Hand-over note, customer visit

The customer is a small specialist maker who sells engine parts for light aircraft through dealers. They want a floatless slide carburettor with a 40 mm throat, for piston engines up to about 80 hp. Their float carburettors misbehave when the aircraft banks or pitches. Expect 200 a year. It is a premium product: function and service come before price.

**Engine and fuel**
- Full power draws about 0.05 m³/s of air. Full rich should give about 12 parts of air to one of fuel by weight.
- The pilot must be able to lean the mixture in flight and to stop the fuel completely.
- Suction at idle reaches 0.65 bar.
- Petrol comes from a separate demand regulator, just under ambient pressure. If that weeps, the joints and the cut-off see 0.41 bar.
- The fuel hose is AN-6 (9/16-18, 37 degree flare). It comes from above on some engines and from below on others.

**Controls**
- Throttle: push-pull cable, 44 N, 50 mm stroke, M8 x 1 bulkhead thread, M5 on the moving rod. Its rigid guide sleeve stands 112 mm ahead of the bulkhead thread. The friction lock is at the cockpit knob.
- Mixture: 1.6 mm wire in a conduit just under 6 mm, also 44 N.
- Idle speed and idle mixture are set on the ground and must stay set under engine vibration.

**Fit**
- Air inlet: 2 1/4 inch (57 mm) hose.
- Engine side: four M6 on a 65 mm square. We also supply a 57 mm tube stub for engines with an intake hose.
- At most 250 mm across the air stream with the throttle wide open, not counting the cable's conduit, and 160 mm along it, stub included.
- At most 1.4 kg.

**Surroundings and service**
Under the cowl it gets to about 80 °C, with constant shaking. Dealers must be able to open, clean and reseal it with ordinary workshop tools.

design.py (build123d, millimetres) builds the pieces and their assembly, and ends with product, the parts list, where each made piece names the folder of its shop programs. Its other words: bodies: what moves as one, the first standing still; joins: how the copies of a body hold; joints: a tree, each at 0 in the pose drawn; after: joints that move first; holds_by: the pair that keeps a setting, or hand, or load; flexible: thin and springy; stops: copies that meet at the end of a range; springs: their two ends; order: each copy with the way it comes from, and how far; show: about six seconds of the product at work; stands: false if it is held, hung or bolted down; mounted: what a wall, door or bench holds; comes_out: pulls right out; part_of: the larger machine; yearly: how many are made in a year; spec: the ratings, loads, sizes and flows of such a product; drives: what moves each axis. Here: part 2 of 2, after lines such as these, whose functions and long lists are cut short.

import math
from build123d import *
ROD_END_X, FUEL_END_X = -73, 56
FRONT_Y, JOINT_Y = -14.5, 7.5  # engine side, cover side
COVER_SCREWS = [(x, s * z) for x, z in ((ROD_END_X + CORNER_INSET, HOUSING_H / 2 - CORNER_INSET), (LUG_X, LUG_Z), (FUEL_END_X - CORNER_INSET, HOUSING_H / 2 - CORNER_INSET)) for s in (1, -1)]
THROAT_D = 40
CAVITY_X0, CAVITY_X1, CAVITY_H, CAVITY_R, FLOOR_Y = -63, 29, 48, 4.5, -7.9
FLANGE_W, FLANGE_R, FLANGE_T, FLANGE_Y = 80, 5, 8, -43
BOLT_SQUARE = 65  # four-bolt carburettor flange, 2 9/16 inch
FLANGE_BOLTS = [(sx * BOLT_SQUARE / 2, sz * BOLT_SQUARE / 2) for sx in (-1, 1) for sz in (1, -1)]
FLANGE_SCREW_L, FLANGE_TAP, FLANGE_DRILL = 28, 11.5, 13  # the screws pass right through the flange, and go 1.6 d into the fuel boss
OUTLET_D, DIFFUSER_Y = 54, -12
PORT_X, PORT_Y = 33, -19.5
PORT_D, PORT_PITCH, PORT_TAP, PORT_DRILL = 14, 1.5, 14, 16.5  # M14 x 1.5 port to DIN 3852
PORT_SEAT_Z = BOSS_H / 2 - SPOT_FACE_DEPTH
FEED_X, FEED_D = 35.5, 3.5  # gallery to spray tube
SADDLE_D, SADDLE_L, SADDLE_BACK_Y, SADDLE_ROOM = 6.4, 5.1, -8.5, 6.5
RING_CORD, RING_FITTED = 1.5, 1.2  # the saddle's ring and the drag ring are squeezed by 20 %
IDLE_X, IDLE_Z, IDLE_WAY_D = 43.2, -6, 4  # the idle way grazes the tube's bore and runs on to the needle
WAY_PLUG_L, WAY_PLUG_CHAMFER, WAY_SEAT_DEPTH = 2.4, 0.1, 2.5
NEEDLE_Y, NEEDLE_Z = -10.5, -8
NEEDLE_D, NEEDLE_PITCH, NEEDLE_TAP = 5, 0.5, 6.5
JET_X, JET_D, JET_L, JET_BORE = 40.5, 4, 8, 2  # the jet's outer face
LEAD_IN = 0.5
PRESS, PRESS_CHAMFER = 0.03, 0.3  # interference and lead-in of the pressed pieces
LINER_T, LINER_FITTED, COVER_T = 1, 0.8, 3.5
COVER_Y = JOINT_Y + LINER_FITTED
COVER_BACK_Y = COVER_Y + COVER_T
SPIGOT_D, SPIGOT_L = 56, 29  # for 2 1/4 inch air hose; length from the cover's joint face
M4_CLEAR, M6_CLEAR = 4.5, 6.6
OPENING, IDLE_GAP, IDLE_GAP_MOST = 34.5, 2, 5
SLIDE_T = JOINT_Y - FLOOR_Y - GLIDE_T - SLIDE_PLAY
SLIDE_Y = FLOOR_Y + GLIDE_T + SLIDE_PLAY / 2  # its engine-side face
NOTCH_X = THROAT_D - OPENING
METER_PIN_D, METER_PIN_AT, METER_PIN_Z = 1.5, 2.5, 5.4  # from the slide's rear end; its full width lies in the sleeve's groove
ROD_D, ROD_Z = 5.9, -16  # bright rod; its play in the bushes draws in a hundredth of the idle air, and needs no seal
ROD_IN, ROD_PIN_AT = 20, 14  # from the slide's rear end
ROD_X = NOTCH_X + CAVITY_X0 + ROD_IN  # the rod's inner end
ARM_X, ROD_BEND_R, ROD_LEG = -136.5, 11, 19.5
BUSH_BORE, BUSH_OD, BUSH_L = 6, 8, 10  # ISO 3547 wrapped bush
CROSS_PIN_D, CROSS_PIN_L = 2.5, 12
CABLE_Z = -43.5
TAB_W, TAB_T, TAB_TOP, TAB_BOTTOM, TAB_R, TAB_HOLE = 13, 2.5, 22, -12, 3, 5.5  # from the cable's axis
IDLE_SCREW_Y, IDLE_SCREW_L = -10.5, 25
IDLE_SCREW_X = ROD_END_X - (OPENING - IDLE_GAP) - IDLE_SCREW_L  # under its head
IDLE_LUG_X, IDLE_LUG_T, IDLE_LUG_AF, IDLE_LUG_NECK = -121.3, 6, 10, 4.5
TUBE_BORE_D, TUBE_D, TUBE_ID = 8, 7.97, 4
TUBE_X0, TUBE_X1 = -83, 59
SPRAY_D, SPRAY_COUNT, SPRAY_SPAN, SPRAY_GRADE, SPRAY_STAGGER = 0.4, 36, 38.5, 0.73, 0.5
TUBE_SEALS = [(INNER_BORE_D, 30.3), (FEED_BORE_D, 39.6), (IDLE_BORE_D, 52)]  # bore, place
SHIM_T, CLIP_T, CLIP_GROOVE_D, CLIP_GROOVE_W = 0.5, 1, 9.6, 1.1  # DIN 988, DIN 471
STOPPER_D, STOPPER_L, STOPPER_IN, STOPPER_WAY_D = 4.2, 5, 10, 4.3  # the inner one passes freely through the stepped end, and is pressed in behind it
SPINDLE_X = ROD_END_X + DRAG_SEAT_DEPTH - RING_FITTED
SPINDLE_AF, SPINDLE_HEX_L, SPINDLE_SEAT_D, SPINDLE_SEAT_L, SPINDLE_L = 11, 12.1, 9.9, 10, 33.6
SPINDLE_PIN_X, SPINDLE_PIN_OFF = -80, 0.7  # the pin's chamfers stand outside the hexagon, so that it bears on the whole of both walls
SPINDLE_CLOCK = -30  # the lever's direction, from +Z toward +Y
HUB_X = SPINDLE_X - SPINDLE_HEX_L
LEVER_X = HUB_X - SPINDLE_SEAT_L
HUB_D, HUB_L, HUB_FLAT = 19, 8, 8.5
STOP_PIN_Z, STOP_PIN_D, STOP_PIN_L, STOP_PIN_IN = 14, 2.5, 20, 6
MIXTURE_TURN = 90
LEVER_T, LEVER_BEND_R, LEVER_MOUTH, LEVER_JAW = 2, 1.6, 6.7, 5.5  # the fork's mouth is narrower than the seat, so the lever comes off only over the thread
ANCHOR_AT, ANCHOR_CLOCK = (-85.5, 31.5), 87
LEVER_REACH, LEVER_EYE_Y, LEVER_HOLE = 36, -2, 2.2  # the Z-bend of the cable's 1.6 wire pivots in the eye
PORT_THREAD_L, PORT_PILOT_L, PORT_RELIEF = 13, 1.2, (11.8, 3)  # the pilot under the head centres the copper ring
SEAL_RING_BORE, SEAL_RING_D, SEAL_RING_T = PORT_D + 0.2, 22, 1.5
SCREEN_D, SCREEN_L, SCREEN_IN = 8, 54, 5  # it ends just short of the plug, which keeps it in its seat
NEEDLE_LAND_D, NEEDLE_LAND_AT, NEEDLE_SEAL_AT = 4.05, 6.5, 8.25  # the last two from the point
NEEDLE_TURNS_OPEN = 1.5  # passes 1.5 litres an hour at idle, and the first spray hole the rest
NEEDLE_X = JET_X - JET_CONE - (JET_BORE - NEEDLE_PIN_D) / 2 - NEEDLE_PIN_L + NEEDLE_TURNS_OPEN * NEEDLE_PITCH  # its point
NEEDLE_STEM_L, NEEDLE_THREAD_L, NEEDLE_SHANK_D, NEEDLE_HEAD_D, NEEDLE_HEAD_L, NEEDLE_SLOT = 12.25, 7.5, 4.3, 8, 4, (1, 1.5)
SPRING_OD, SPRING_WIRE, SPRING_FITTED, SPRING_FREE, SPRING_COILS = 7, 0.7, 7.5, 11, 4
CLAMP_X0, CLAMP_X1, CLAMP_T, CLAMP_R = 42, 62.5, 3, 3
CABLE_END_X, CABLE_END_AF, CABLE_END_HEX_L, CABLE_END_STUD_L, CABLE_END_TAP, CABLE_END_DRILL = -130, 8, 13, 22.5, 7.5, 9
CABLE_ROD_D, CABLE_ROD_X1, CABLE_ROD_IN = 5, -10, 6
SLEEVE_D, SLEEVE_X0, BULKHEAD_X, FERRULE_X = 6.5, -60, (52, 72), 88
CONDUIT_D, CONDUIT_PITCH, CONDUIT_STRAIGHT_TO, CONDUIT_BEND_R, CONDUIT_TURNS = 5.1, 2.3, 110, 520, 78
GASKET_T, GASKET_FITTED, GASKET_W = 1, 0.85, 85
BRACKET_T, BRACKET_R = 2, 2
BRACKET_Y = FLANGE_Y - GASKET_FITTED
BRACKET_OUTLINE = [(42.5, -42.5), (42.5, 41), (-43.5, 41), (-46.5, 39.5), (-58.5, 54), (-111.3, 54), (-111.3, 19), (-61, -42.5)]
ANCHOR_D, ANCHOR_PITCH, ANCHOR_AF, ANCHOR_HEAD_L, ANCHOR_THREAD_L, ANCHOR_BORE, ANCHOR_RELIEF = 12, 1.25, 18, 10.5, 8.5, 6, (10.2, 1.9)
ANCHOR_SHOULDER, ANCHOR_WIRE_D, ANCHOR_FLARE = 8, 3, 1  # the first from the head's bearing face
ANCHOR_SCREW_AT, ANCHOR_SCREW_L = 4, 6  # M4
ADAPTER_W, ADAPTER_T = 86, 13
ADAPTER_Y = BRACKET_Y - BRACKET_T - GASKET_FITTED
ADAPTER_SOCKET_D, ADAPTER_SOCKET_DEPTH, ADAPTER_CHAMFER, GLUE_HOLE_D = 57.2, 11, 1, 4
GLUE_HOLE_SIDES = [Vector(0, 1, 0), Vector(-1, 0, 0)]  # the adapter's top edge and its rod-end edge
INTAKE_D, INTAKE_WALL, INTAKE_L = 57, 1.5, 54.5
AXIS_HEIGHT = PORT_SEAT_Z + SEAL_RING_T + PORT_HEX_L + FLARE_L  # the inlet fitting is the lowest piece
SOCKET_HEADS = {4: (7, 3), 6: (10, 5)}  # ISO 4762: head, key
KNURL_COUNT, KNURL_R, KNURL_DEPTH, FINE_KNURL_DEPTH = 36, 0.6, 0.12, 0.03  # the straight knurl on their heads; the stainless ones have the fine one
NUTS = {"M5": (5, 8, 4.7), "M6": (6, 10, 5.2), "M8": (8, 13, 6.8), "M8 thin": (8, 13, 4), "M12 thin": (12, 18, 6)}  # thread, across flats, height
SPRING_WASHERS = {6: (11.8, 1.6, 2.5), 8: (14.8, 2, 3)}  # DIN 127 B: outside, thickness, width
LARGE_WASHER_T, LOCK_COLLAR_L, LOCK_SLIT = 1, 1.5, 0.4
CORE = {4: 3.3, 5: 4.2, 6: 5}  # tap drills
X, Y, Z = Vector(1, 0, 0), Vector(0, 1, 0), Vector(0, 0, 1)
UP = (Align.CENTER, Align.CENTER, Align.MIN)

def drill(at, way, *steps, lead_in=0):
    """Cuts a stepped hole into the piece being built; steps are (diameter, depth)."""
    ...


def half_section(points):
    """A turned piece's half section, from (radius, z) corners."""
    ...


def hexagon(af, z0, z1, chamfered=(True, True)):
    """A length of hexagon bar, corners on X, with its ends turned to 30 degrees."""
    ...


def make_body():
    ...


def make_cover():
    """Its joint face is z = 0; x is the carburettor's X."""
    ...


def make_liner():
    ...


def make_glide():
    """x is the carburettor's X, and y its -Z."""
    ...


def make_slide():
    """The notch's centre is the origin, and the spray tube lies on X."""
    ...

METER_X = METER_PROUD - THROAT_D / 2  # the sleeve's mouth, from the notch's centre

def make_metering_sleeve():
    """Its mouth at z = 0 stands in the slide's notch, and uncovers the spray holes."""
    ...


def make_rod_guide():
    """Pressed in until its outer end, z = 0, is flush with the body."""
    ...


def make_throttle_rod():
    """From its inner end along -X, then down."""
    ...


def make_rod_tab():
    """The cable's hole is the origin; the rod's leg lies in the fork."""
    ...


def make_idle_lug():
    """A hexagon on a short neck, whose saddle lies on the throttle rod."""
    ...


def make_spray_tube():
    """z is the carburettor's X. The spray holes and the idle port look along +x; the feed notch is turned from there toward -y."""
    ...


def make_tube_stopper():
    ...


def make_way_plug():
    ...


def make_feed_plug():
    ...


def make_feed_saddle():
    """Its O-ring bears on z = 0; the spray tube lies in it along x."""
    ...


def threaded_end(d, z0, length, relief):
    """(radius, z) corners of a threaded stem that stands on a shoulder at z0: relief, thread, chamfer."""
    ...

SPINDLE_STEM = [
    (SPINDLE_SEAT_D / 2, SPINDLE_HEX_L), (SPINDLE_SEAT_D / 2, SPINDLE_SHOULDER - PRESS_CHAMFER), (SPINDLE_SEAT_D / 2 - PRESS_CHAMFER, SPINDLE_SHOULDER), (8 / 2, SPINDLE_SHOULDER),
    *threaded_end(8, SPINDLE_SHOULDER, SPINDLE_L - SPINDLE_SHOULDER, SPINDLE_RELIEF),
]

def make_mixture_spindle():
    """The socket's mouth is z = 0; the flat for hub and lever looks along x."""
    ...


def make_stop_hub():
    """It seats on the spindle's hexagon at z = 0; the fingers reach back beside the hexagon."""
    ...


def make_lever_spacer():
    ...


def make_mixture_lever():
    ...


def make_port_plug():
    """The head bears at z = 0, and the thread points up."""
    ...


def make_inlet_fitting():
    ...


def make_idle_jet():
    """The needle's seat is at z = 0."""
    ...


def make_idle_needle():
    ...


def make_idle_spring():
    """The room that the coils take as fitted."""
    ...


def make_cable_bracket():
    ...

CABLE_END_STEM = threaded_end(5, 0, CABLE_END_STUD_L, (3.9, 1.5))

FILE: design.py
def make_cable_end():
    with BuildPart() as end:
        add(hexagon(CABLE_END_AF, -CABLE_END_HEX_L, 0, (True, False)))
        revolve(half_section([(0, 0), *CABLE_END_STEM, (0, CABLE_END_STUD_L)]), Axis.Z)
        drill((0, 0, -CABLE_END_HEX_L), Z, (5, CABLE_END_TAP), (CORE[5], CABLE_END_DRILL))
    return end.part


# ---- The owner's additions
def flange_holes():
    """Cuts the air way and the four bolt holes out of the sketch being built."""
    Circle(OUTLET_D / 2, mode=Mode.SUBTRACT)
    with Locations(*FLANGE_BOLTS):
        Circle(M6_CLEAR / 2, mode=Mode.SUBTRACT)


def make_flange_gasket():
    with BuildPart() as gasket:
        with BuildSketch():
            RectangleRounded(GASKET_W, GASKET_W, 1)
            flange_holes()
        extrude(amount=GASKET_T)
    return gasket.part


def make_mixture_bracket():
    with BuildPart() as bracket:
        with BuildSketch() as outline:
            Polygon(*BRACKET_OUTLINE, align=None)
            fillet(outline.vertices(), BRACKET_R)
            flange_holes()
            with Locations(ANCHOR_AT):
                Circle(ANCHOR_D / 2 + 0.25, mode=Mode.SUBTRACT)
        extrude(amount=BRACKET_T)
    return bracket.part


ANCHOR_STEM = threaded_end(ANCHOR_D, 0, ANCHOR_THREAD_L, ANCHOR_RELIEF)


def make_cable_anchor():
    with BuildPart() as anchor:
        add(hexagon(ANCHOR_AF, -ANCHOR_HEAD_L, 0, (True, False)))
        revolve(half_section([(0, 0), *ANCHOR_STEM, (0, ANCHOR_THREAD_L)]), Axis.Z)
        drill((0, 0, ANCHOR_THREAD_L), -Z, (ANCHOR_BORE, ANCHOR_THREAD_L + ANCHOR_SHOULDER), lead_in=LEAD_IN)
        drill((0, 0, -ANCHOR_HEAD_L), Z, (ANCHOR_WIRE_D, ANCHOR_HEAD_L), lead_in=ANCHOR_FLARE)
        drill((0, ANCHOR_AF / 2, -ANCHOR_SCREW_AT), -Y, (4, ANCHOR_AF / 2))
    return anchor.part


def make_adapter():
    with BuildPart() as adapter:
        with BuildSketch():
            Rectangle(ADAPTER_W, ADAPTER_W)
            flange_holes()
        extrude(amount=ADAPTER_T)
        chamfer(adapter.faces().sort_by(Axis.Z)[-1].outer_wire().edges(), LEAD_IN)
        drill((0, 0, ADAPTER_T), -Z, (ADAPTER_SOCKET_D, ADAPTER_SOCKET_DEPTH), lead_in=ADAPTER_CHAMFER)
        for side in GLUE_HOLE_SIDES:
            drill(side * ADAPTER_W / 2 + Z * ADAPTER_T / 2, -side, (GLUE_HOLE_D, ADAPTER_W / 2), lead_in=LEAD_IN)
    return adapter.part


def make_intake_tube():
    with BuildPart() as tube:
        with BuildSketch():
            Circle(INTAKE_D / 2)
            Circle(INTAKE_D / 2 - INTAKE_WALL, mode=Mode.SUBTRACT)
        extrude(amount=INTAKE_L)
    return tube.part


# ---- Bought parts
def shank(d, length):
    tip = min(0.12 * d, 0.6)
    return half_section([(0, 0), (d / 2, 0), (d / 2, tip - length), (d / 2 - tip, -length), (0, -length)])


def make_socket_screw(d, length, knurl=FINE_KNURL_DEPTH):
    head, key = SOCKET_HEADS[d]
    with BuildPart() as screw:
        Cylinder(head / 2, d, align=UP)
        chamfer(screw.edges().sort_by(Axis.Z)[-1], d / 10)
        with BuildSketch(Plane.XY.offset(d / 10)):
            with PolarLocations(head / 2 - knurl + KNURL_R, KNURL_COUNT):
                Circle(KNURL_R)
        extrude(amount=d, mode=Mode.SUBTRACT)
        revolve(shank(d, length), Axis.Z)
        with BuildSketch(Plane.XY.offset(d)):
            RegularPolygon(key / 2, 6, major_radius=False)
        extrude(amount=-0.55 * d, mode=Mode.SUBTRACT)
    return screw.part


def make_set_screw():
    with BuildPart() as screw:
        revolve(shank(4, ANCHOR_SCREW_L), Axis.Z)
        with BuildSketch():
            RegularPolygon(2 / 2, 6, major_radius=False)
        extrude(amount=-2.4, mode=Mode.SUBTRACT)
    return screw.part


def make_nut(size, collar=0):
    d, af, height = NUTS[size]
    with BuildPart() as nut:
        add(hexagon(af, 0, height))
        if collar:  # slit into six tongues that grip the thread
            with Locations((0, 0, height)):
                Cone(0.47 * af, 0.4 * af, collar, align=UP)
                with PolarLocations(af / 2, 6):
                    Box(af / 2, LOCK_SLIT, collar, align=UP, mode=Mode.SUBTRACT)
        drill((0, 0, 0), Z, (d, height + collar))
    return nut.part


def make_washer(bore, outside, thickness):
    with BuildPart() as washer:
        Cylinder(outside / 2, thickness, align=UP)
        drill((0, 0, 0), Z, (bore, thickness))
    return washer.part


def make_spring_washer(d):
    outside, thickness, width = SPRING_WASHERS[d]
    with BuildPart() as washer:
        add(make_washer(outside - 2 * width, outside, thickness))
        with Locations(Location((outside / 2, 0, thickness / 2), (30, 0, 0))):  # the slanting split
            Box(outside / 2, 0.12 * width + 0.1, 4 * thickness, mode=Mode.SUBTRACT)
    return washer.part


def make_o_ring(bore, cord):
    with BuildPart() as ring:
        Torus((bore + cord) / 2, cord / 2)
    return ring.part


def make_spring_pin(d, length):
    wall = d / 5
    with BuildPart() as pin:
        Cylinder(d / 2, length)
        chamfer(pin.edges().filter_by(GeomType.CIRCLE), wall / 2)
        Cylinder(d / 2 - wall, length, mode=Mode.SUBTRACT)
        with Locations((0, -d / 2, 0)):
            Box(0.12 * d, d, length, mode=Mode.SUBTRACT)
    return pin.part


def make_stop_pin():
    with BuildPart() as pin:
        Cylinder(STOP_PIN_D / 2, STOP_PIN_L, align=UP)
        chamfer(pin.edges().filter_by(GeomType.CIRCLE), 0.25)
    return pin.part


def make_rod_bush():
    with BuildPart() as bush:
        add(make_washer(BUSH_BORE, BUSH_OD, BUSH_L))
        chamfer(bush.edges().filter_by(GeomType.CIRCLE), 0.2)
        with Locations((0, -BUSH_OD / 2, 0)):  # the joint of the rolled strip
            Box(0.15, BUSH_OD, BUSH_L, align=UP, mode=Mode.SUBTRACT)
    return bush.part


def make_circlip():
    inner, lug, band, gap, wide = CLIP_GROOVE_D / 2, 3.3, 1.8, 2.4, 3
    with BuildPart() as clip:
        with BuildSketch():
            with Locations((0, 0.2 * band)):
                Circle(inner + 0.8 * band)
            with Locations((0, -0.6 * inner)):
                Rectangle(gap + 2 * wide, inner + lug, align=(Align.CENTER, Align.MAX))
            Circle(inner + lug, mode=Mode.INTERSECT)
            Circle(inner, mode=Mode.SUBTRACT)
            Rectangle(gap, inner + 2 * lug, align=(Align.CENTER, Align.MAX), mode=Mode.SUBTRACT)
            with Locations(*[(side * (gap + wide) / 2, -inner - lug / 3) for side in (1, -1)]):
                Circle(0.75, mode=Mode.SUBTRACT)  # for the pliers
        extrude(amount=CLIP_T)
    return clip.part


def make_inlet_screen():
    with BuildPart() as screen:
        Cylinder((SCREEN_D + 3 * PRESS) / 2, SCREEN_L, align=UP)
        drill((0, 0, 0), Z, (SCREEN_D - 0.8, SCREEN_L - 0.4))
        with Locations(*[Pos(Z=z) * Rot(Z=a) for z in range(SCREEN_IN + 6, SCREEN_L - 3, 6) for a in (0, 60, 120)]):
            Box(2 * SCREEN_D, 2.5, 4.5, mode=Mode.SUBTRACT)
    return screen.part


def make_cable_rod():
    """The push-pull cable's moving end; z is the carburettor's X."""
    with BuildPart() as rod:
        with Locations((0, 0, CABLE_END_X + CABLE_END_HEX_L - CABLE_ROD_IN)):
            Cylinder(CABLE_ROD_D / 2, CABLE_ROD_X1 - CABLE_END_X - CABLE_END_HEX_L + CABLE_ROD_IN, align=UP)
    return rod.part


def make_cable_conduit():
    """Guide sleeve, bulkhead thread, ferrule and spiral conduit, which runs on to the cockpit; z is the carburettor's X."""
    turns = []
    for k in range(CONDUIT_TURNS):
        run = FERRULE_X + k * CONDUIT_PITCH
        bend = math.degrees(max(run - CONDUIT_STRAIGHT_TO, 0) / CONDUIT_BEND_R)
        turns.append(Pos(CONDUIT_BEND_R, 0, min(run, CONDUIT_STRAIGHT_TO)) * Rot(Y=bend) * Pos(X=-CONDUIT_BEND_R))
    with BuildPart() as conduit:
        r = SLEEVE_D / 2
        revolve(half_section([(0, SLEEVE_X0), (r, SLEEVE_X0), (r, BULKHEAD_X[0]), (8 / 2, BULKHEAD_X[0]), (8 / 2, BULKHEAD_X[1]), (r, BULKHEAD_X[1]), (r, FERRULE_X), (0, FERRULE_X)]), Axis.Z)
        drill((0, 0, SLEEVE_X0), Z, (CABLE_ROD_D + 0.1, CABLE_ROD_X1 + THROAT_D - SLEEVE_X0))
        with Locations(*turns):
            Sphere(CONDUIT_D / 2)
    return conduit.part


# ---- Places
def spot(x, y, z):
    return [x, y, z + AXIS_HEIGHT]


def place(x, y, z, axis=Z, clock=X):
    """A piece's origin at (x, y, z), its z along axis and its x along clock."""
    return Plane(tuple(spot(x, y, z)), x_dir=clock, z_dir=axis).location


def on_tube(x, angle=SPINDLE_CLOCK):
    """On the spray tube's axis, looking outward from the rod end; angle runs from +Z toward +Y."""
    return place(x, 0, 0, -X, Z.rotate(Axis.X, -angle))


def on_cable(x, way=-1, angle=0):
    return place(x, 0, CABLE_Z, way * X, Y.rotate(Axis.X, angle))


def on_idle_screw(x, angle=0):
    return place(x, IDLE_SCREW_Y, ROD_Z, -X, Y.rotate(Axis.X, angle))


ADAPTER_FACE_Y = ADAPTER_Y - ADAPTER_T
PLUG_TOP_Y = JOINT_Y - WAY_SEAT_DEPTH + WAY_PLUG_L
TAB_X = ARM_X - TAB_T / 2
ANCHOR_CORNER, ANCHOR_FLAT = (way.rotate(Axis.Y, -ANCHOR_CLOCK) for way in (X, Z))  # where a corner and the set screw's flat look

if __name__ == "__main__":
    cover_screw, bracket_screw, flange_screw = make_socket_screw(4, 12), make_socket_screw(4, 16), make_socket_screw(6, FLANGE_SCREW_L, KNURL_DEPTH)
    gasket, stopper, flange_washer, rod_bush = make_flange_gasket(), make_tube_stopper(), make_spring_washer(6), make_rod_bush()
    port_seal, end_washer, bulkhead_nut = make_washer(SEAL_RING_BORE, SEAL_RING_D, SEAL_RING_T), make_washer(5.3, 15, LARGE_WASHER_T), make_nut("M8 thin")
    assembly = Compound(children=[
        place(0, 0, 0) * make_body(),  # Body-1
        place(0, COVER_Y, 0, Y) * make_cover(),  # Cover-1
        place(0, JOINT_Y - (LINER_T - LINER_FITTED) / 2, 0, Y) * make_liner(),  # Liner-1
        place(0, FLOOR_Y, 0, Y) * make_glide(),  # Glide-1
        *[place(x, COVER_BACK_Y, z, Y) * cover_screw for x, z in COVER_SCREWS[:-2]],  # Cover screw
        place(ROD_END_X, 0, ROD_Z, X, Y) * make_rod_guide(),  # Rod guide-1
        *[place(ROD_END_X + k * BUSH_L, 0, ROD_Z, X, Z) * rod_bush for k in range(2)],  # Rod bush
        place(ROD_END_X + STOP_PIN_IN, 0, STOP_PIN_Z, -X, Y) * make_stop_pin(),  # Stop pin-1
        place(NOTCH_X, 0, 0) * make_slide(),  # Slide-1
        place(ROD_X, 0, ROD_Z) * make_throttle_rod(),  # Throttle rod-1
        on_tube(NOTCH_X + METER_X) * make_metering_sleeve(),  # Metering sleeve-1
        place(NOTCH_X + CAVITY_X0 + ROD_PIN_AT, SLIDE_Y + SLIDE_T / 2, ROD_Z, Y, Z) * make_spring_pin(CROSS_PIN_D, CROSS_PIN_L),  # Slide pin-1
        place(NOTCH_X + CAVITY_X0 + METER_PIN_AT, SLIDE_Y + SLIDE_T / 2, METER_PIN_Z, Y) * make_spring_pin(METER_PIN_D, CROSS_PIN_L),  # Sleeve pin-1
        on_cable(TAB_X, 1) * make_rod_tab(),  # Rod tab-1
        on_idle_screw(IDLE_LUG_X + IDLE_LUG_T) * make_idle_lug(),  # Idle lug-1
        on_idle_screw(IDLE_SCREW_X, 15) * make_socket_screw(6, IDLE_SCREW_L),  # Idle screw-1
        on_idle_screw(IDLE_LUG_X, 5) * make_nut("M6"),  # Idle lock nut-1
        place(0, 0, 0, X, Y) * make_spray_tube(),  # Spray tube-1
        place(TUBE_X0 + STOPPER_IN, 0, 0, X, Y) * stopper,  # Tube stopper-1
        on_tube(TUBE_X1) * stopper,  # Tube stopper-2
        on_tube(TUBE_SEALS[0][1]) * make_o_ring(6, 1),  # Inner seal-1
        on_tube(TUBE_SEALS[1][1]) * make_o_ring(7, 1),  # Middle seal-1
        on_tube(TUBE_SEALS[2][1]) * make_o_ring(8, 1),  # Outer seal-1
        place(FEED_X, SADDLE_BACK_Y - RING_FITTED / 2, 0, Y) * make_o_ring(FEED_D, RING_CORD),  # Saddle ring-1
        place(FEED_X, SADDLE_BACK_Y, 0, Y) * make_feed_saddle(),  # Feed saddle-1
        place(FEED_X, PLUG_TOP_Y, 0, -Y) * make_feed_plug(),  # Feed plug-1
        place(IDLE_X, PLUG_TOP_Y, IDLE_Z, -Y) * make_way_plug(),  # Way plug-1
        place(FUEL_END_X, 0, 0, X, Y) * make_washer(10.06, 16, SHIM_T),  # Shim-1
        place(FUEL_END_X + SHIM_T, 0, 0, X, -Y) * make_circlip(),  # Circlip-1
        on_tube(SPINDLE_X + RING_FITTED / 2) * make_o_ring(8, RING_CORD),  # Drag ring-1
        on_tube(SPINDLE_X, SPINDLE_CLOCK + 90) * make_mixture_spindle(),  # Mixture spindle-1
        place(SPINDLE_PIN_X, 0, -SPINDLE_PIN_OFF, Y) * make_spring_pin(CROSS_PIN_D, CROSS_PIN_L),  # Spindle pin-1
        on_tube(HUB_X) * make_stop_hub(),  # Stop hub-1
        on_tube(HUB_X - HUB_L) * make_lever_spacer(),  # Lever spacer-1
        on_tube(LEVER_X) * make_mixture_lever(),  # Mixture lever-1
        on_tube(LEVER_X - LEVER_T, -50) * make_spring_washer(8),  # Lever washer-1
        on_tube(LEVER_X - LEVER_T - SPRING_WASHERS[8][1], 10) * make_nut("M8"),  # Lever nut-1
        *[place(PORT_X, PORT_Y, side * PORT_SEAT_Z, side * Z) * port_seal for side in (1, -1)],  # Port seal
        place(PORT_X, PORT_Y, PORT_SEAT_Z + SEAL_RING_T, -Z) * make_port_plug(),  # Port plug-1
        place(PORT_X, PORT_Y, -PORT_SEAT_Z - SEAL_RING_T) * make_inlet_fitting(),  # Inlet fitting-1
        place(PORT_X, PORT_Y, -PORT_SEAT_Z - SEAL_RING_T + PORT_THREAD_L - SCREEN_IN) * make_inlet_screen(),  # Inlet screen-1
        place(JET_X, NEEDLE_Y, NEEDLE_Z, -X, Y) * make_idle_jet(),  # Idle jet-1
        place(NEEDLE_X, NEEDLE_Y, NEEDLE_Z, X, Y) * make_idle_needle(),  # Idle needle-1
        place(NEEDLE_X + NEEDLE_SEAL_AT, NEEDLE_Y, NEEDLE_Z, X, Y) * make_o_ring(2.5, 1),  # Needle seal-1
        place(FUEL_END_X, NEEDLE_Y, NEEDLE_Z, X, Y) * make_idle_spring(),  # Idle spring-1
        place(0, 0, 0) * make_cable_bracket(),  # Cable bracket-1
        *[place(x, COVER_BACK_Y + CLAMP_T, z, Y) * bracket_screw for x, z in COVER_SCREWS[-2:]],  # Bracket screw
        on_cable(0, 1) * make_cable_conduit(),  # Cable conduit-1
        on_cable(0, 1) * make_cable_rod(),  # Cable rod-1
        on_cable(CLAMP_X1, 1) * bulkhead_nut,  # Bulkhead nut-1
        on_cable(CLAMP_X1 - CLAMP_T) * bulkhead_nut,  # Bulkhead nut-2
        on_cable(CABLE_END_X) * make_cable_end(),  # Cable end-1
        on_cable(TAB_X + TAB_T, 1, 20) * make_nut("M5"),  # Cable jam nut-1
        *[on_cable(TAB_X - k * LARGE_WASHER_T) * end_washer for k in range(2)],  # Cable washer
        on_cable(TAB_X - 2 * LARGE_WASHER_T) * make_nut("M5", collar=LOCK_COLLAR_L),  # Cable lock nut-1
        *[place(0, y + (GASKET_T - GASKET_FITTED) / 2, 0, -Y) * gasket for y in (FLANGE_Y, BRACKET_Y - BRACKET_T)],  # Flange gasket
        place(0, BRACKET_Y, 0, -Y) * make_mixture_bracket(),  # Mixture bracket-1
        place(ANCHOR_AT[0], BRACKET_Y, ANCHOR_AT[1], -Y, ANCHOR_CORNER) * make_cable_anchor(),  # Cable anchor-1
        place(*Vector(ANCHOR_AT[0], BRACKET_Y + ANCHOR_SCREW_AT, ANCHOR_AT[1]) + ANCHOR_FLAT * ANCHOR_AF / 2, ANCHOR_FLAT, Y) * make_set_screw(),  # Anchor screw-1
        place(ANCHOR_AT[0], BRACKET_Y - BRACKET_T, ANCHOR_AT[1], -Y, ANCHOR_CORNER) * make_nut("M12 thin"),  # Anchor nut-1
        place(0, ADAPTER_Y, 0, -Y) * make_adapter(),  # Adapter-1
        place(0, ADAPTER_FACE_Y + ADAPTER_SOCKET_DEPTH, 0, -Y) * make_intake_tube(),  # Intake tube-1
        *[place(x, ADAPTER_FACE_Y, z, -Y, Z) * flange_washer for x, z in FLANGE_BOLTS],  # Flange washer
        *[place(x, ADAPTER_FACE_Y - SPRING_WASHERS[6][1], z, -Y) * flange_screw for x, z in FLANGE_BOLTS],  # Flange screw
    ])


def made(folder, material, finish, **more):
    return {"folder": folder, "material": material, "finish": finish, **more}


def thread(male, d, pitch, start, end):
    return {"male": male, "d": d, "pitch": pitch, "from": list(start), "to": list(end)}


def put(*copies, way, travel):
    return {"put": list(copies), "from": list(way), "travel": travel}


def numbered(name, count):
    return [f"{name}-{k + 1}" for k in range(count)]


ALLOY = "aluminium 6061-T6"
GOLD = "gold"  # no plating of gold: dyed anodising, and yellow-passivated zinc on the steel lever
IDLE_SCREW_IN = 360 * (IDLE_GAP_MOST - IDLE_GAP)
NEEDLE_OUT = 360 * math.ceil((FUEL_END_X - NEEDLE_X - NEEDLE_STEM_L) / NEEDLE_PITCH + 1)  # off its thread; it meters up to three turns from its seat
CABLE = "push-pull control cable with friction lock, 5 mm spiral conduit, M8 x 1 bulkhead, 50 mm stroke, 44 N"
STAINLESS = {"material": "stainless steel 304", "finish": "stainless steel"}
FKM = {"material": "rubber FKM", "finish": "black rubber"}

# Fuel comes from a separate demand regulator, by a hose to the inlet fitting. It holds the fuel just under ambient pressure, so none flows with the engine stopped;
# the rated 0.41 bar is the pump's, which the outside joints and the cut-off hold if the regulator is primed or weeps.
product = {
    "name": "Floatless slide carburettor, 40 mm throat",
    "yearly": 200,
    "part_of": "aircraft piston engine",
    "pieces": {
        "Body": made("body", ALLOY, GOLD, threads=[
            *[thread(False, PORT_D, PORT_PITCH, (PORT_X, PORT_Y, side * PORT_SEAT_Z), (PORT_X, PORT_Y, side * (PORT_SEAT_Z - PORT_TAP))) for side in (1, -1)],
            thread(False, NEEDLE_D, NEEDLE_PITCH, (FUEL_END_X, NEEDLE_Y, NEEDLE_Z), (FUEL_END_X - NEEDLE_TAP, NEEDLE_Y, NEEDLE_Z))]),
        "Cover": made("cover", ALLOY, GOLD),
        "Liner": made("liner", "rubber NBR", "white rubber"),
        "Glide": made("glide", "PTFE", "white plastic"),
        "Slide": made("slide", ALLOY, "hard anodised aluminium"),
        "Metering sleeve": made("metering_sleeve", "stainless steel 303", "stainless steel"),
        "Rod guide": made("rod_guide", "stainless steel 303", "stainless steel"),
        "Throttle rod": made("throttle_rod", "stainless steel 304", "stainless steel"),
        "Rod tab": made("rod_tab", "stainless steel 304", "stainless steel"),
        "Idle lug": made("idle_lug", "stainless steel 304", "stainless steel", threads=[thread(False, 6, 1, (0, 0, 0), (0, 0, IDLE_LUG_T))]),
        "Spray tube": made("spray_tube", "brass C360", "brass"),
        "Tube stopper": made("tube_stopper", "brass C360", "brass"),
        "Way plug": made("way_plug", "brass C360", "brass"),
        "Feed plug": made("feed_plug", "brass C360", "brass"),
        "Feed saddle": made("feed_saddle", "PTFE", "white plastic"),

        "Mixture spindle": made("mixture_spindle", "stainless steel 303", "stainless steel", threads=[thread(True, 8, 1.25, (0, 0, SPINDLE_STEM[-3][1]), (0, 0, SPINDLE_L))]),
        "Stop hub": made("stop_hub", ALLOY, GOLD),
        "Lever spacer": made("lever_spacer", "stainless steel 304", "stainless steel"),
        "Mixture lever": made("mixture_lever", "mild steel S235", GOLD),
        "Port plug": made("port_plug", ALLOY, "aluminium", threads=[thread(True, PORT_D, PORT_PITCH, (0, 0, PORT_PILOT_L + PORT_RELIEF[1]), (0, 0, PORT_THREAD_L))]),
        "Inlet fitting": made("inlet_fitting", ALLOY, "aluminium", threads=[thread(True, PORT_D, PORT_PITCH, (0, 0, PORT_PILOT_L + PORT_RELIEF[1]), (0, 0, PORT_THREAD_L))]),
        "Idle jet": made("idle_jet", "brass C360", "brass"),
        "Idle needle": made("idle_needle", "brass C360", "brass", threads=[thread(True, NEEDLE_D, NEEDLE_PITCH, (0, 0, NEEDLE_STEM_L), (0, 0, NEEDLE_STEM_L + NEEDLE_THREAD_L))]),
        "Idle spring": made("idle_spring", "stainless steel 304", "stainless steel"),
        "Cable bracket": made("cable_bracket", ALLOY, GOLD),
        "Cable end": made("cable_end", "free-cutting steel 11SMnPb30", "zinc steel"),
        "Flange gasket": made("flange_gasket", "rubber NBR", "black rubber"),
        "Mixture bracket": made("mixture_bracket", "aluminium 5052-H32", "aluminium"),
        "Cable anchor": made("cable_anchor", "free-cutting steel 11SMnPb30", "zinc steel", threads=[
            thread(True, ANCHOR_D, ANCHOR_PITCH, (0, 0, ANCHOR_RELIEF[1]), (0, 0, ANCHOR_THREAD_L)), thread(False, 4, 0.7, (0, ANCHOR_AF / 2, -ANCHOR_SCREW_AT), (0, ANCHOR_BORE / 2, -ANCHOR_SCREW_AT))]),
        "Adapter": made("adapter", "phenolic laminate", "#c8935a plastic"),
        "Intake tube": made("intake_tube", ALLOY, "aluminium"),
        "Cover screw": {"bought": "ISO4762 M4x12", **STAINLESS},
        "Bracket screw": {"bought": "ISO4762 M4x16", **STAINLESS},
        "Flange screw": {"bought": f"ISO4762 M6x{FLANGE_SCREW_L}", "finish": "blackened steel"},
        "Flange washer": {"bought": "spring lock washer M6, DIN 127 B, 6.1 x 11.8 x 1.6", "material": "zinc steel", "finish": "zinc steel", "grams": 0.855},
        "Lever washer": {"bought": "spring lock washer M8, DIN 127 B, 8.1 x 14.8 x 2", "material": "zinc steel", "finish": "zinc steel", "grams": 1.6},
        "Lever nut": {"bought": "ISO4032 M8", **STAINLESS},
        "Idle screw": {"bought": "ISO4762 M6x25", **STAINLESS},
        "Idle lock nut": {"bought": "ISO4032 M6", **STAINLESS},
        "Anchor nut": {"bought": "ISO4035 M12x1.25", "finish": "zinc steel"},
        "Anchor screw": {"bought": "ISO4026 M4x6", **STAINLESS},
        "Bulkhead nut": {"bought": "ISO4035 M8x1", "finish": "zinc steel"},
        "Cable jam nut": {"bought": "ISO4032 M5", "finish": "zinc steel"},
        "Cable lock nut": {"bought": "all-metal lock nut M5 with slotted collar, 8 across flats", "material": "zinc steel", "finish": "zinc steel", "grams": 1.5,
                           "threads": [thread(False, 5, 0.8, (0, 0, 0), (0, 0, NUTS["M5"][2] + LOCK_COLLAR_L))]},
        "Cable washer": {"bought": "large or penny washer ISO7093 M5, 15 x 1, zinc steel", "material": "mild steel", "finish": "zinc steel", "grams": 1.21},
        "Stop pin": {"bought": "hardened dowel pin 2.5 m6 x 20, martensitic stainless, ISO 8734 C1", "material": "hardened stainless steel, 50 HRC", "finish": "ground steel", "grams": 0.77},
        "Slide pin": {"bought": "slotted spring pin ISO 8752 2.5 x 12, stainless", "material": "stainless spring steel 301", "finish": "stainless steel", "grams": 0.27, "flexible": True},
        "Sleeve pin": {"bought": "slotted spring pin ISO 8752 1.5 x 12, stainless", "material": "stainless spring steel 301", "finish": "stainless steel", "grams": 0.1, "flexible": True},
        "Spindle pin": {"bought": "slotted spring pin ISO 8752 2.5 x 12, stainless", "material": "stainless spring steel 301", "finish": "stainless steel", "grams": 0.27, "flexible": True},
        "Rod bush": {"bought": "wrapped composite bush 6 x 8 x 10", "material": "mild steel strip with sintered bronze and PTFE lining", "finish": "tin-plated steel", "grams": 1.65},
        "Shim": {"bought": "shim ring 10 x 16 x 0.5, steel, DIN 988", "material": "steel strip, cold rolled", "finish": "steel", "grams": 0.481},
        "Circlip": {"bought": "shaft circlip DIN 471 10 x 1, groove 9.6 x 1.1", "material": "spring steel", "finish": "blackened spring steel", "grams": 0.427, "flexible": True},
        "Inner seal": {"bought": "ORING 6x1", **FKM},
        "Middle seal": {"bought": "ORING 7x1", **FKM},
        "Outer seal": {"bought": "ORING 8x1", **FKM},
        "Needle seal": {"bought": "ORING 2.5x1", **FKM},
        "Saddle ring": {"bought": "ORING 3.5x1.5", **FKM},
        "Drag ring": {"bought": "ORING 8x1.5", **FKM},
        "Port seal": {"bought": "flat sealing ring 14 x 22 x 1.5, copper, for M14", "material": "copper, annealed", "finish": "copper", "grams": 2.98},
        "Inlet screen": {"bought": "finger screen 8 x 54, 150 mesh", **STAINLESS, "grams": 2},
        "Cable conduit": {"bought": CABLE, **STAINLESS, "grams": 40, "threads": [thread(True, 8, 1, (0, 0, BULKHEAD_X[0]), (0, 0, BULKHEAD_X[1]))]},
        "Cable rod": {"bought": CABLE, **STAINLESS, "grams": 18, "threads": [thread(True, 5, 0.8, (0, 0, CABLE_END_X + CABLE_END_HEX_L - CABLE_ROD_IN), (0, 0, CABLE_END_X + CABLE_END_HEX_L))]},
    },
    "bodies": {
        "housing": ["Body-1"],
        "slide": ["Slide-1", "Metering sleeve-1", "Throttle rod-1", "Slide pin-1", "Sleeve pin-1", "Rod tab-1", "Idle lug-1", "Cable end-1", "Cable rod-1", "Cable jam nut-1", "Cable lock nut-1", *numbered("Cable washer", 2)],
        "spray tube": ["Spray tube-1", *numbered("Tube stopper", 2), "Inner seal-1", "Middle seal-1", "Outer seal-1", "Circlip-1", "Mixture spindle-1", "Spindle pin-1", "Stop hub-1", "Lever spacer-1", "Mixture lever-1", "Lever washer-1", "Lever nut-1"],
        "idle screw": ["Idle screw-1"],
        "idle lock nut": ["Idle lock nut-1"],
        "idle needle": ["Idle needle-1", "Needle seal-1"],
    },
    "joins": [
        ["Rod guide-1", "Body-1", "press"], ["Rod bush-1", "Rod guide-1", "press"], ["Rod bush-2", "Rod guide-1", "press"],
        ["Stop pin-1", "Body-1", "press"], ["Idle jet-1", "Body-1", "press"], ["Way plug-1", "Body-1", "press"], ["Feed plug-1", "Body-1", "press"],
        ["Rod tab-1", "Throttle rod-1", "weld"], ["Idle lug-1", "Throttle rod-1", "weld"],  # TIG
        ["Slide pin-1", "Slide-1", "press"], ["Sleeve pin-1", "Slide-1", "press"],
        ["Tube stopper-1", "Spray tube-1", "press"], ["Tube stopper-2", "Spray tube-1", "press"],
        ["Spindle pin-1", "Mixture spindle-1", "press"], ["Spindle pin-1", "Spray tube-1", "press"],
        ["Inlet screen-1", "Inlet fitting-1", "press"],
        ["Intake tube-1", "Adapter-1", "glue"],  # fuel-proof epoxy, let in through the holes in the adapter's edges
    ],
    "joints": [
        {"name": "throttle", "type": "slide", "on": "housing", "moves": "slide", "at": spot(NOTCH_X, 0, 0), "axis": [1, 0, 0], "range": [-NOTCH_X, OPENING - IDLE_GAP],
         "holds_by": ["Cable conduit-1", "Cable rod-1"]},
        {"name": "mixture", "type": "hinge", "on": "housing", "moves": "spray tube", "at": spot(0, 0, 0), "axis": [-1, 0, 0], "range": [0, MIXTURE_TURN], "holds_by": ["Drag ring-1", "Mixture spindle-1"]},
        {"name": "idle speed", "type": "screw", "on": "slide", "moves": "idle screw", "at": spot(IDLE_LUG_X, IDLE_SCREW_Y, ROD_Z), "axis": [-1, 0, 0], "pitch": 1, "range": [-IDLE_SCREW_IN, 360 * IDLE_GAP], "after": {"idle lock": IDLE_SCREW_IN},
         "holds_by": ["Idle lock nut-1", "Idle lug-1"]},  # the range is the setting, 5 to 0 mm of opening; past it the screw stops nothing and unscrews
        {"name": "idle lock", "type": "screw", "on": "idle screw", "moves": "idle lock nut", "at": spot(IDLE_LUG_X, IDLE_SCREW_Y, ROD_Z), "axis": [-1, 0, 0], "pitch": 1, "range": [0, IDLE_SCREW_IN]},
        {"name": "idle mixture", "type": "screw", "on": "housing", "moves": "idle needle", "at": spot(FUEL_END_X, NEEDLE_Y, NEEDLE_Z), "axis": [1, 0, 0], "pitch": NEEDLE_PITCH, "range": [-360 * NEEDLE_TURNS_OPEN, NEEDLE_OUT], "holds_by": ["Idle spring-1", "Idle needle-1"], "comes_out": True},
    ],
    "drives": [],
    "stops": [
        {"joint": "throttle", "at": -NOTCH_X, "between": ["Slide-1", "Body-1"]},
        {"joint": "throttle", "at": OPENING - IDLE_GAP, "between": ["Idle screw-1", "Body-1"]},
        {"joint": "mixture", "at": 0, "between": ["Stop hub-1", "Stop pin-1"]},
        {"joint": "mixture", "at": MIXTURE_TURN, "between": ["Stop hub-1", "Stop pin-1"]},
        {"joint": "idle mixture", "at": -360 * NEEDLE_TURNS_OPEN, "between": ["Idle needle-1", "Idle jet-1"]},
    ],
    "springs": [{"copy": "Idle spring-1", "from": ["housing", spot(FUEL_END_X, NEEDLE_Y, NEEDLE_Z)], "to": ["idle needle", spot(FUEL_END_X + SPRING_FITTED, NEEDLE_Y, NEEDLE_Z)]}],
    # The engine shakes: the M4 screws, the flange screws (5 N m), the lever nut (8 N m), the cable's rod in its end and the anchor nut go in with removable thread locker.
    "order": [
        {"put": ["Body-1"]},
        {"group": "guide", "steps": [{"put": ["Rod guide-1"]}, put("Rod bush-1", way=X, travel=25), put("Rod bush-2", way=X, travel=15)]},
        put("@guide", way=-X, travel=25),
        put("Stop pin-1", way=-X, travel=15),
        put("Saddle ring-1", way=Y, travel=20),
        put("Feed saddle-1", way=Y, travel=20),
        put("Feed plug-1", "Way plug-1", way=Y, travel=5),
        put("Idle jet-1", way=X, travel=30),
        put("Glide-1", way=Y, travel=20),
        {"group": "slide", "steps": [{"put": ["Slide-1"]}, put("Metering sleeve-1", way=-X, travel=50), put("Sleeve pin-1", way=Y, travel=20)]},
        {"put": ["@slide"], "path": [[10, 0, 0], [0, 20, 0]]},
        {"group": "rod", "steps": [
            {"put": ["Throttle rod-1"]},
            put("Rod tab-1", way=-Z, travel=15),
            put("Idle lug-1", way=-Y, travel=10),
        ]},
        put("@rod", way=-X, travel=45),
        put("Slide pin-1", way=Y, travel=20),
        {"group": "idle stop", "steps": [{"put": ["Idle screw-1"]}, put("Idle lock nut-1", way=X, travel=25)]},
        put("@idle stop", way=-X, travel=25),
        {"group": "tube", "steps": [
            {"put": ["Spray tube-1"]},
            put("Tube stopper-1", way=-X, travel=20),
            put("Tube stopper-2", way=X, travel=10),
            put("Inner seal-1", way=-X, travel=120),
            put("Middle seal-1", way=X, travel=25),
            put("Outer seal-1", way=X, travel=10),
        ]},
        put("@tube", way=X, travel=150),
        put("Drag ring-1", way=-X, travel=20),
        put("Mixture spindle-1", way=-X, travel=20),
        put("Spindle pin-1", way=Y, travel=20),
        put("Shim-1", way=X, travel=10),
        put("Circlip-1", way=X, travel=10),
        put("Stop hub-1", way=-X, travel=35),
        put("Lever spacer-1", way=-X, travel=20),
        put("Mixture lever-1", way=-X, travel=25),
        put("Lever washer-1", way=-X, travel=15),
        put("Lever nut-1", way=-X, travel=15),
        {"group": "needle", "steps": [{"put": ["Idle needle-1"]}, put("Idle spring-1", way=-X, travel=30), put("Needle seal-1", way=-X, travel=12)]},
        put("@needle", way=X, travel=30),
        put("Port seal-1", way=Z, travel=10),
        put("Port plug-1", way=Z, travel=20),
        {"group": "inlet", "steps": [{"put": ["Inlet fitting-1"]}, put("Inlet screen-1", way=Z, travel=10), put("Port seal-2", way=Z, travel=75)]},
        put("@inlet", way=-Z, travel=75),
        put("Liner-1", way=Y, travel=10),
        put("Cover-1", way=Y, travel=10),
        put(*numbered("Cover screw", 4), way=Y, travel=20),
        {"group": "cable", "steps": [
            {"put": ["Cable conduit-1", "Cable rod-1"]},
            put("Bulkhead nut-1", way=-X, travel=200),
            put("Cable bracket-1", way=-X, travel=200),
            put("Bulkhead nut-2", way=-X, travel=200),
            put("Cable end-1", way=-X, travel=10),
            put("Cable jam nut-1", way=-X, travel=25),
        ]},
        {"put": ["@cable"], "path": [[20, 0, 0], [0, 70, 0]]},
        put(*numbered("Bracket screw", 2), way=Y, travel=20),
        put("Cable washer-1", way=-X, travel=20),
        put("Cable washer-2", way=-X, travel=20),
        put("Cable lock nut-1", way=-X, travel=20),
        put("Flange gasket-1", way=-Y, travel=10),
        {"group": "anchor", "steps": [{"put": ["Mixture bracket-1"]}, put("Cable anchor-1", way=Y, travel=15), put("Anchor nut-1", way=-Y, travel=15), put("Anchor screw-1", way=ANCHOR_FLAT, travel=10)]},
        put("@anchor", way=-Y, travel=20),
        put("Flange gasket-2", way=-Y, travel=10),
        {"group": "stub", "steps": [{"put": ["Adapter-1"]}, put("Intake tube-1", way=-Y, travel=15)]},
        put("@stub", way=-Y, travel=10),
        put(*numbered("Flange washer", 4), way=-Y, travel=10),
        put(*numbered("Flange screw", 4), way=-Y, travel=30),
    ],
    "show": [
        {"move": {"throttle": OPENING - IDLE_GAP}, "seconds": 1},
        {"move": {"mixture": MIXTURE_TURN}, "seconds": 1},
        {"move": {"idle mixture": 360}, "seconds": 0.5},
        {"move": {"throttle": -NOTCH_X}, "seconds": 1.2},
        {"move": {"throttle": 5, "mixture": 60}, "seconds": 0.8},
        {"move": {"throttle": OPENING - IDLE_GAP, "mixture": MIXTURE_TURN}, "seconds": 1},
        {"move": {"mixture": 0}, "seconds": 0.8},
    ],
    "stands": False,
    "mounted": ["Intake tube-1"],
    "spec": {
        "grams": 1190,
        "mates": [["Body-1", f"holes {BOLT_SQUARE}"]],
        "loads": [{"joint": "throttle", "newtons": 44}, {"joint": "mixture", "newton_metres": 44 * LEVER_REACH / 1000}],  # the cables' rating
        "flows": [  # the air's 0.65 bar is the vacuum at idle, not a pressure
            {"of": "air", "bar": 0.65, "in": spot(0, COVER_Y + SPIGOT_L - 2, 0), "out": spot(0, ADAPTER_FACE_Y - 30, 0), "open": {"throttle": -NOTCH_X}, "bore": (THROAT_D - TUBE_BORE_D) / 2},  # on each side of the tube
            {"of": "petrol", "bar": 0.41, "in": spot(PORT_X, PORT_Y, 2 - AXIS_HEIGHT), "out": spot(0, DIFFUSER_Y, 0), "open": {"mixture": MIXTURE_TURN}, "shut": {"mixture": 0}, "bore": SPRAY_D},
        ],
    },
}
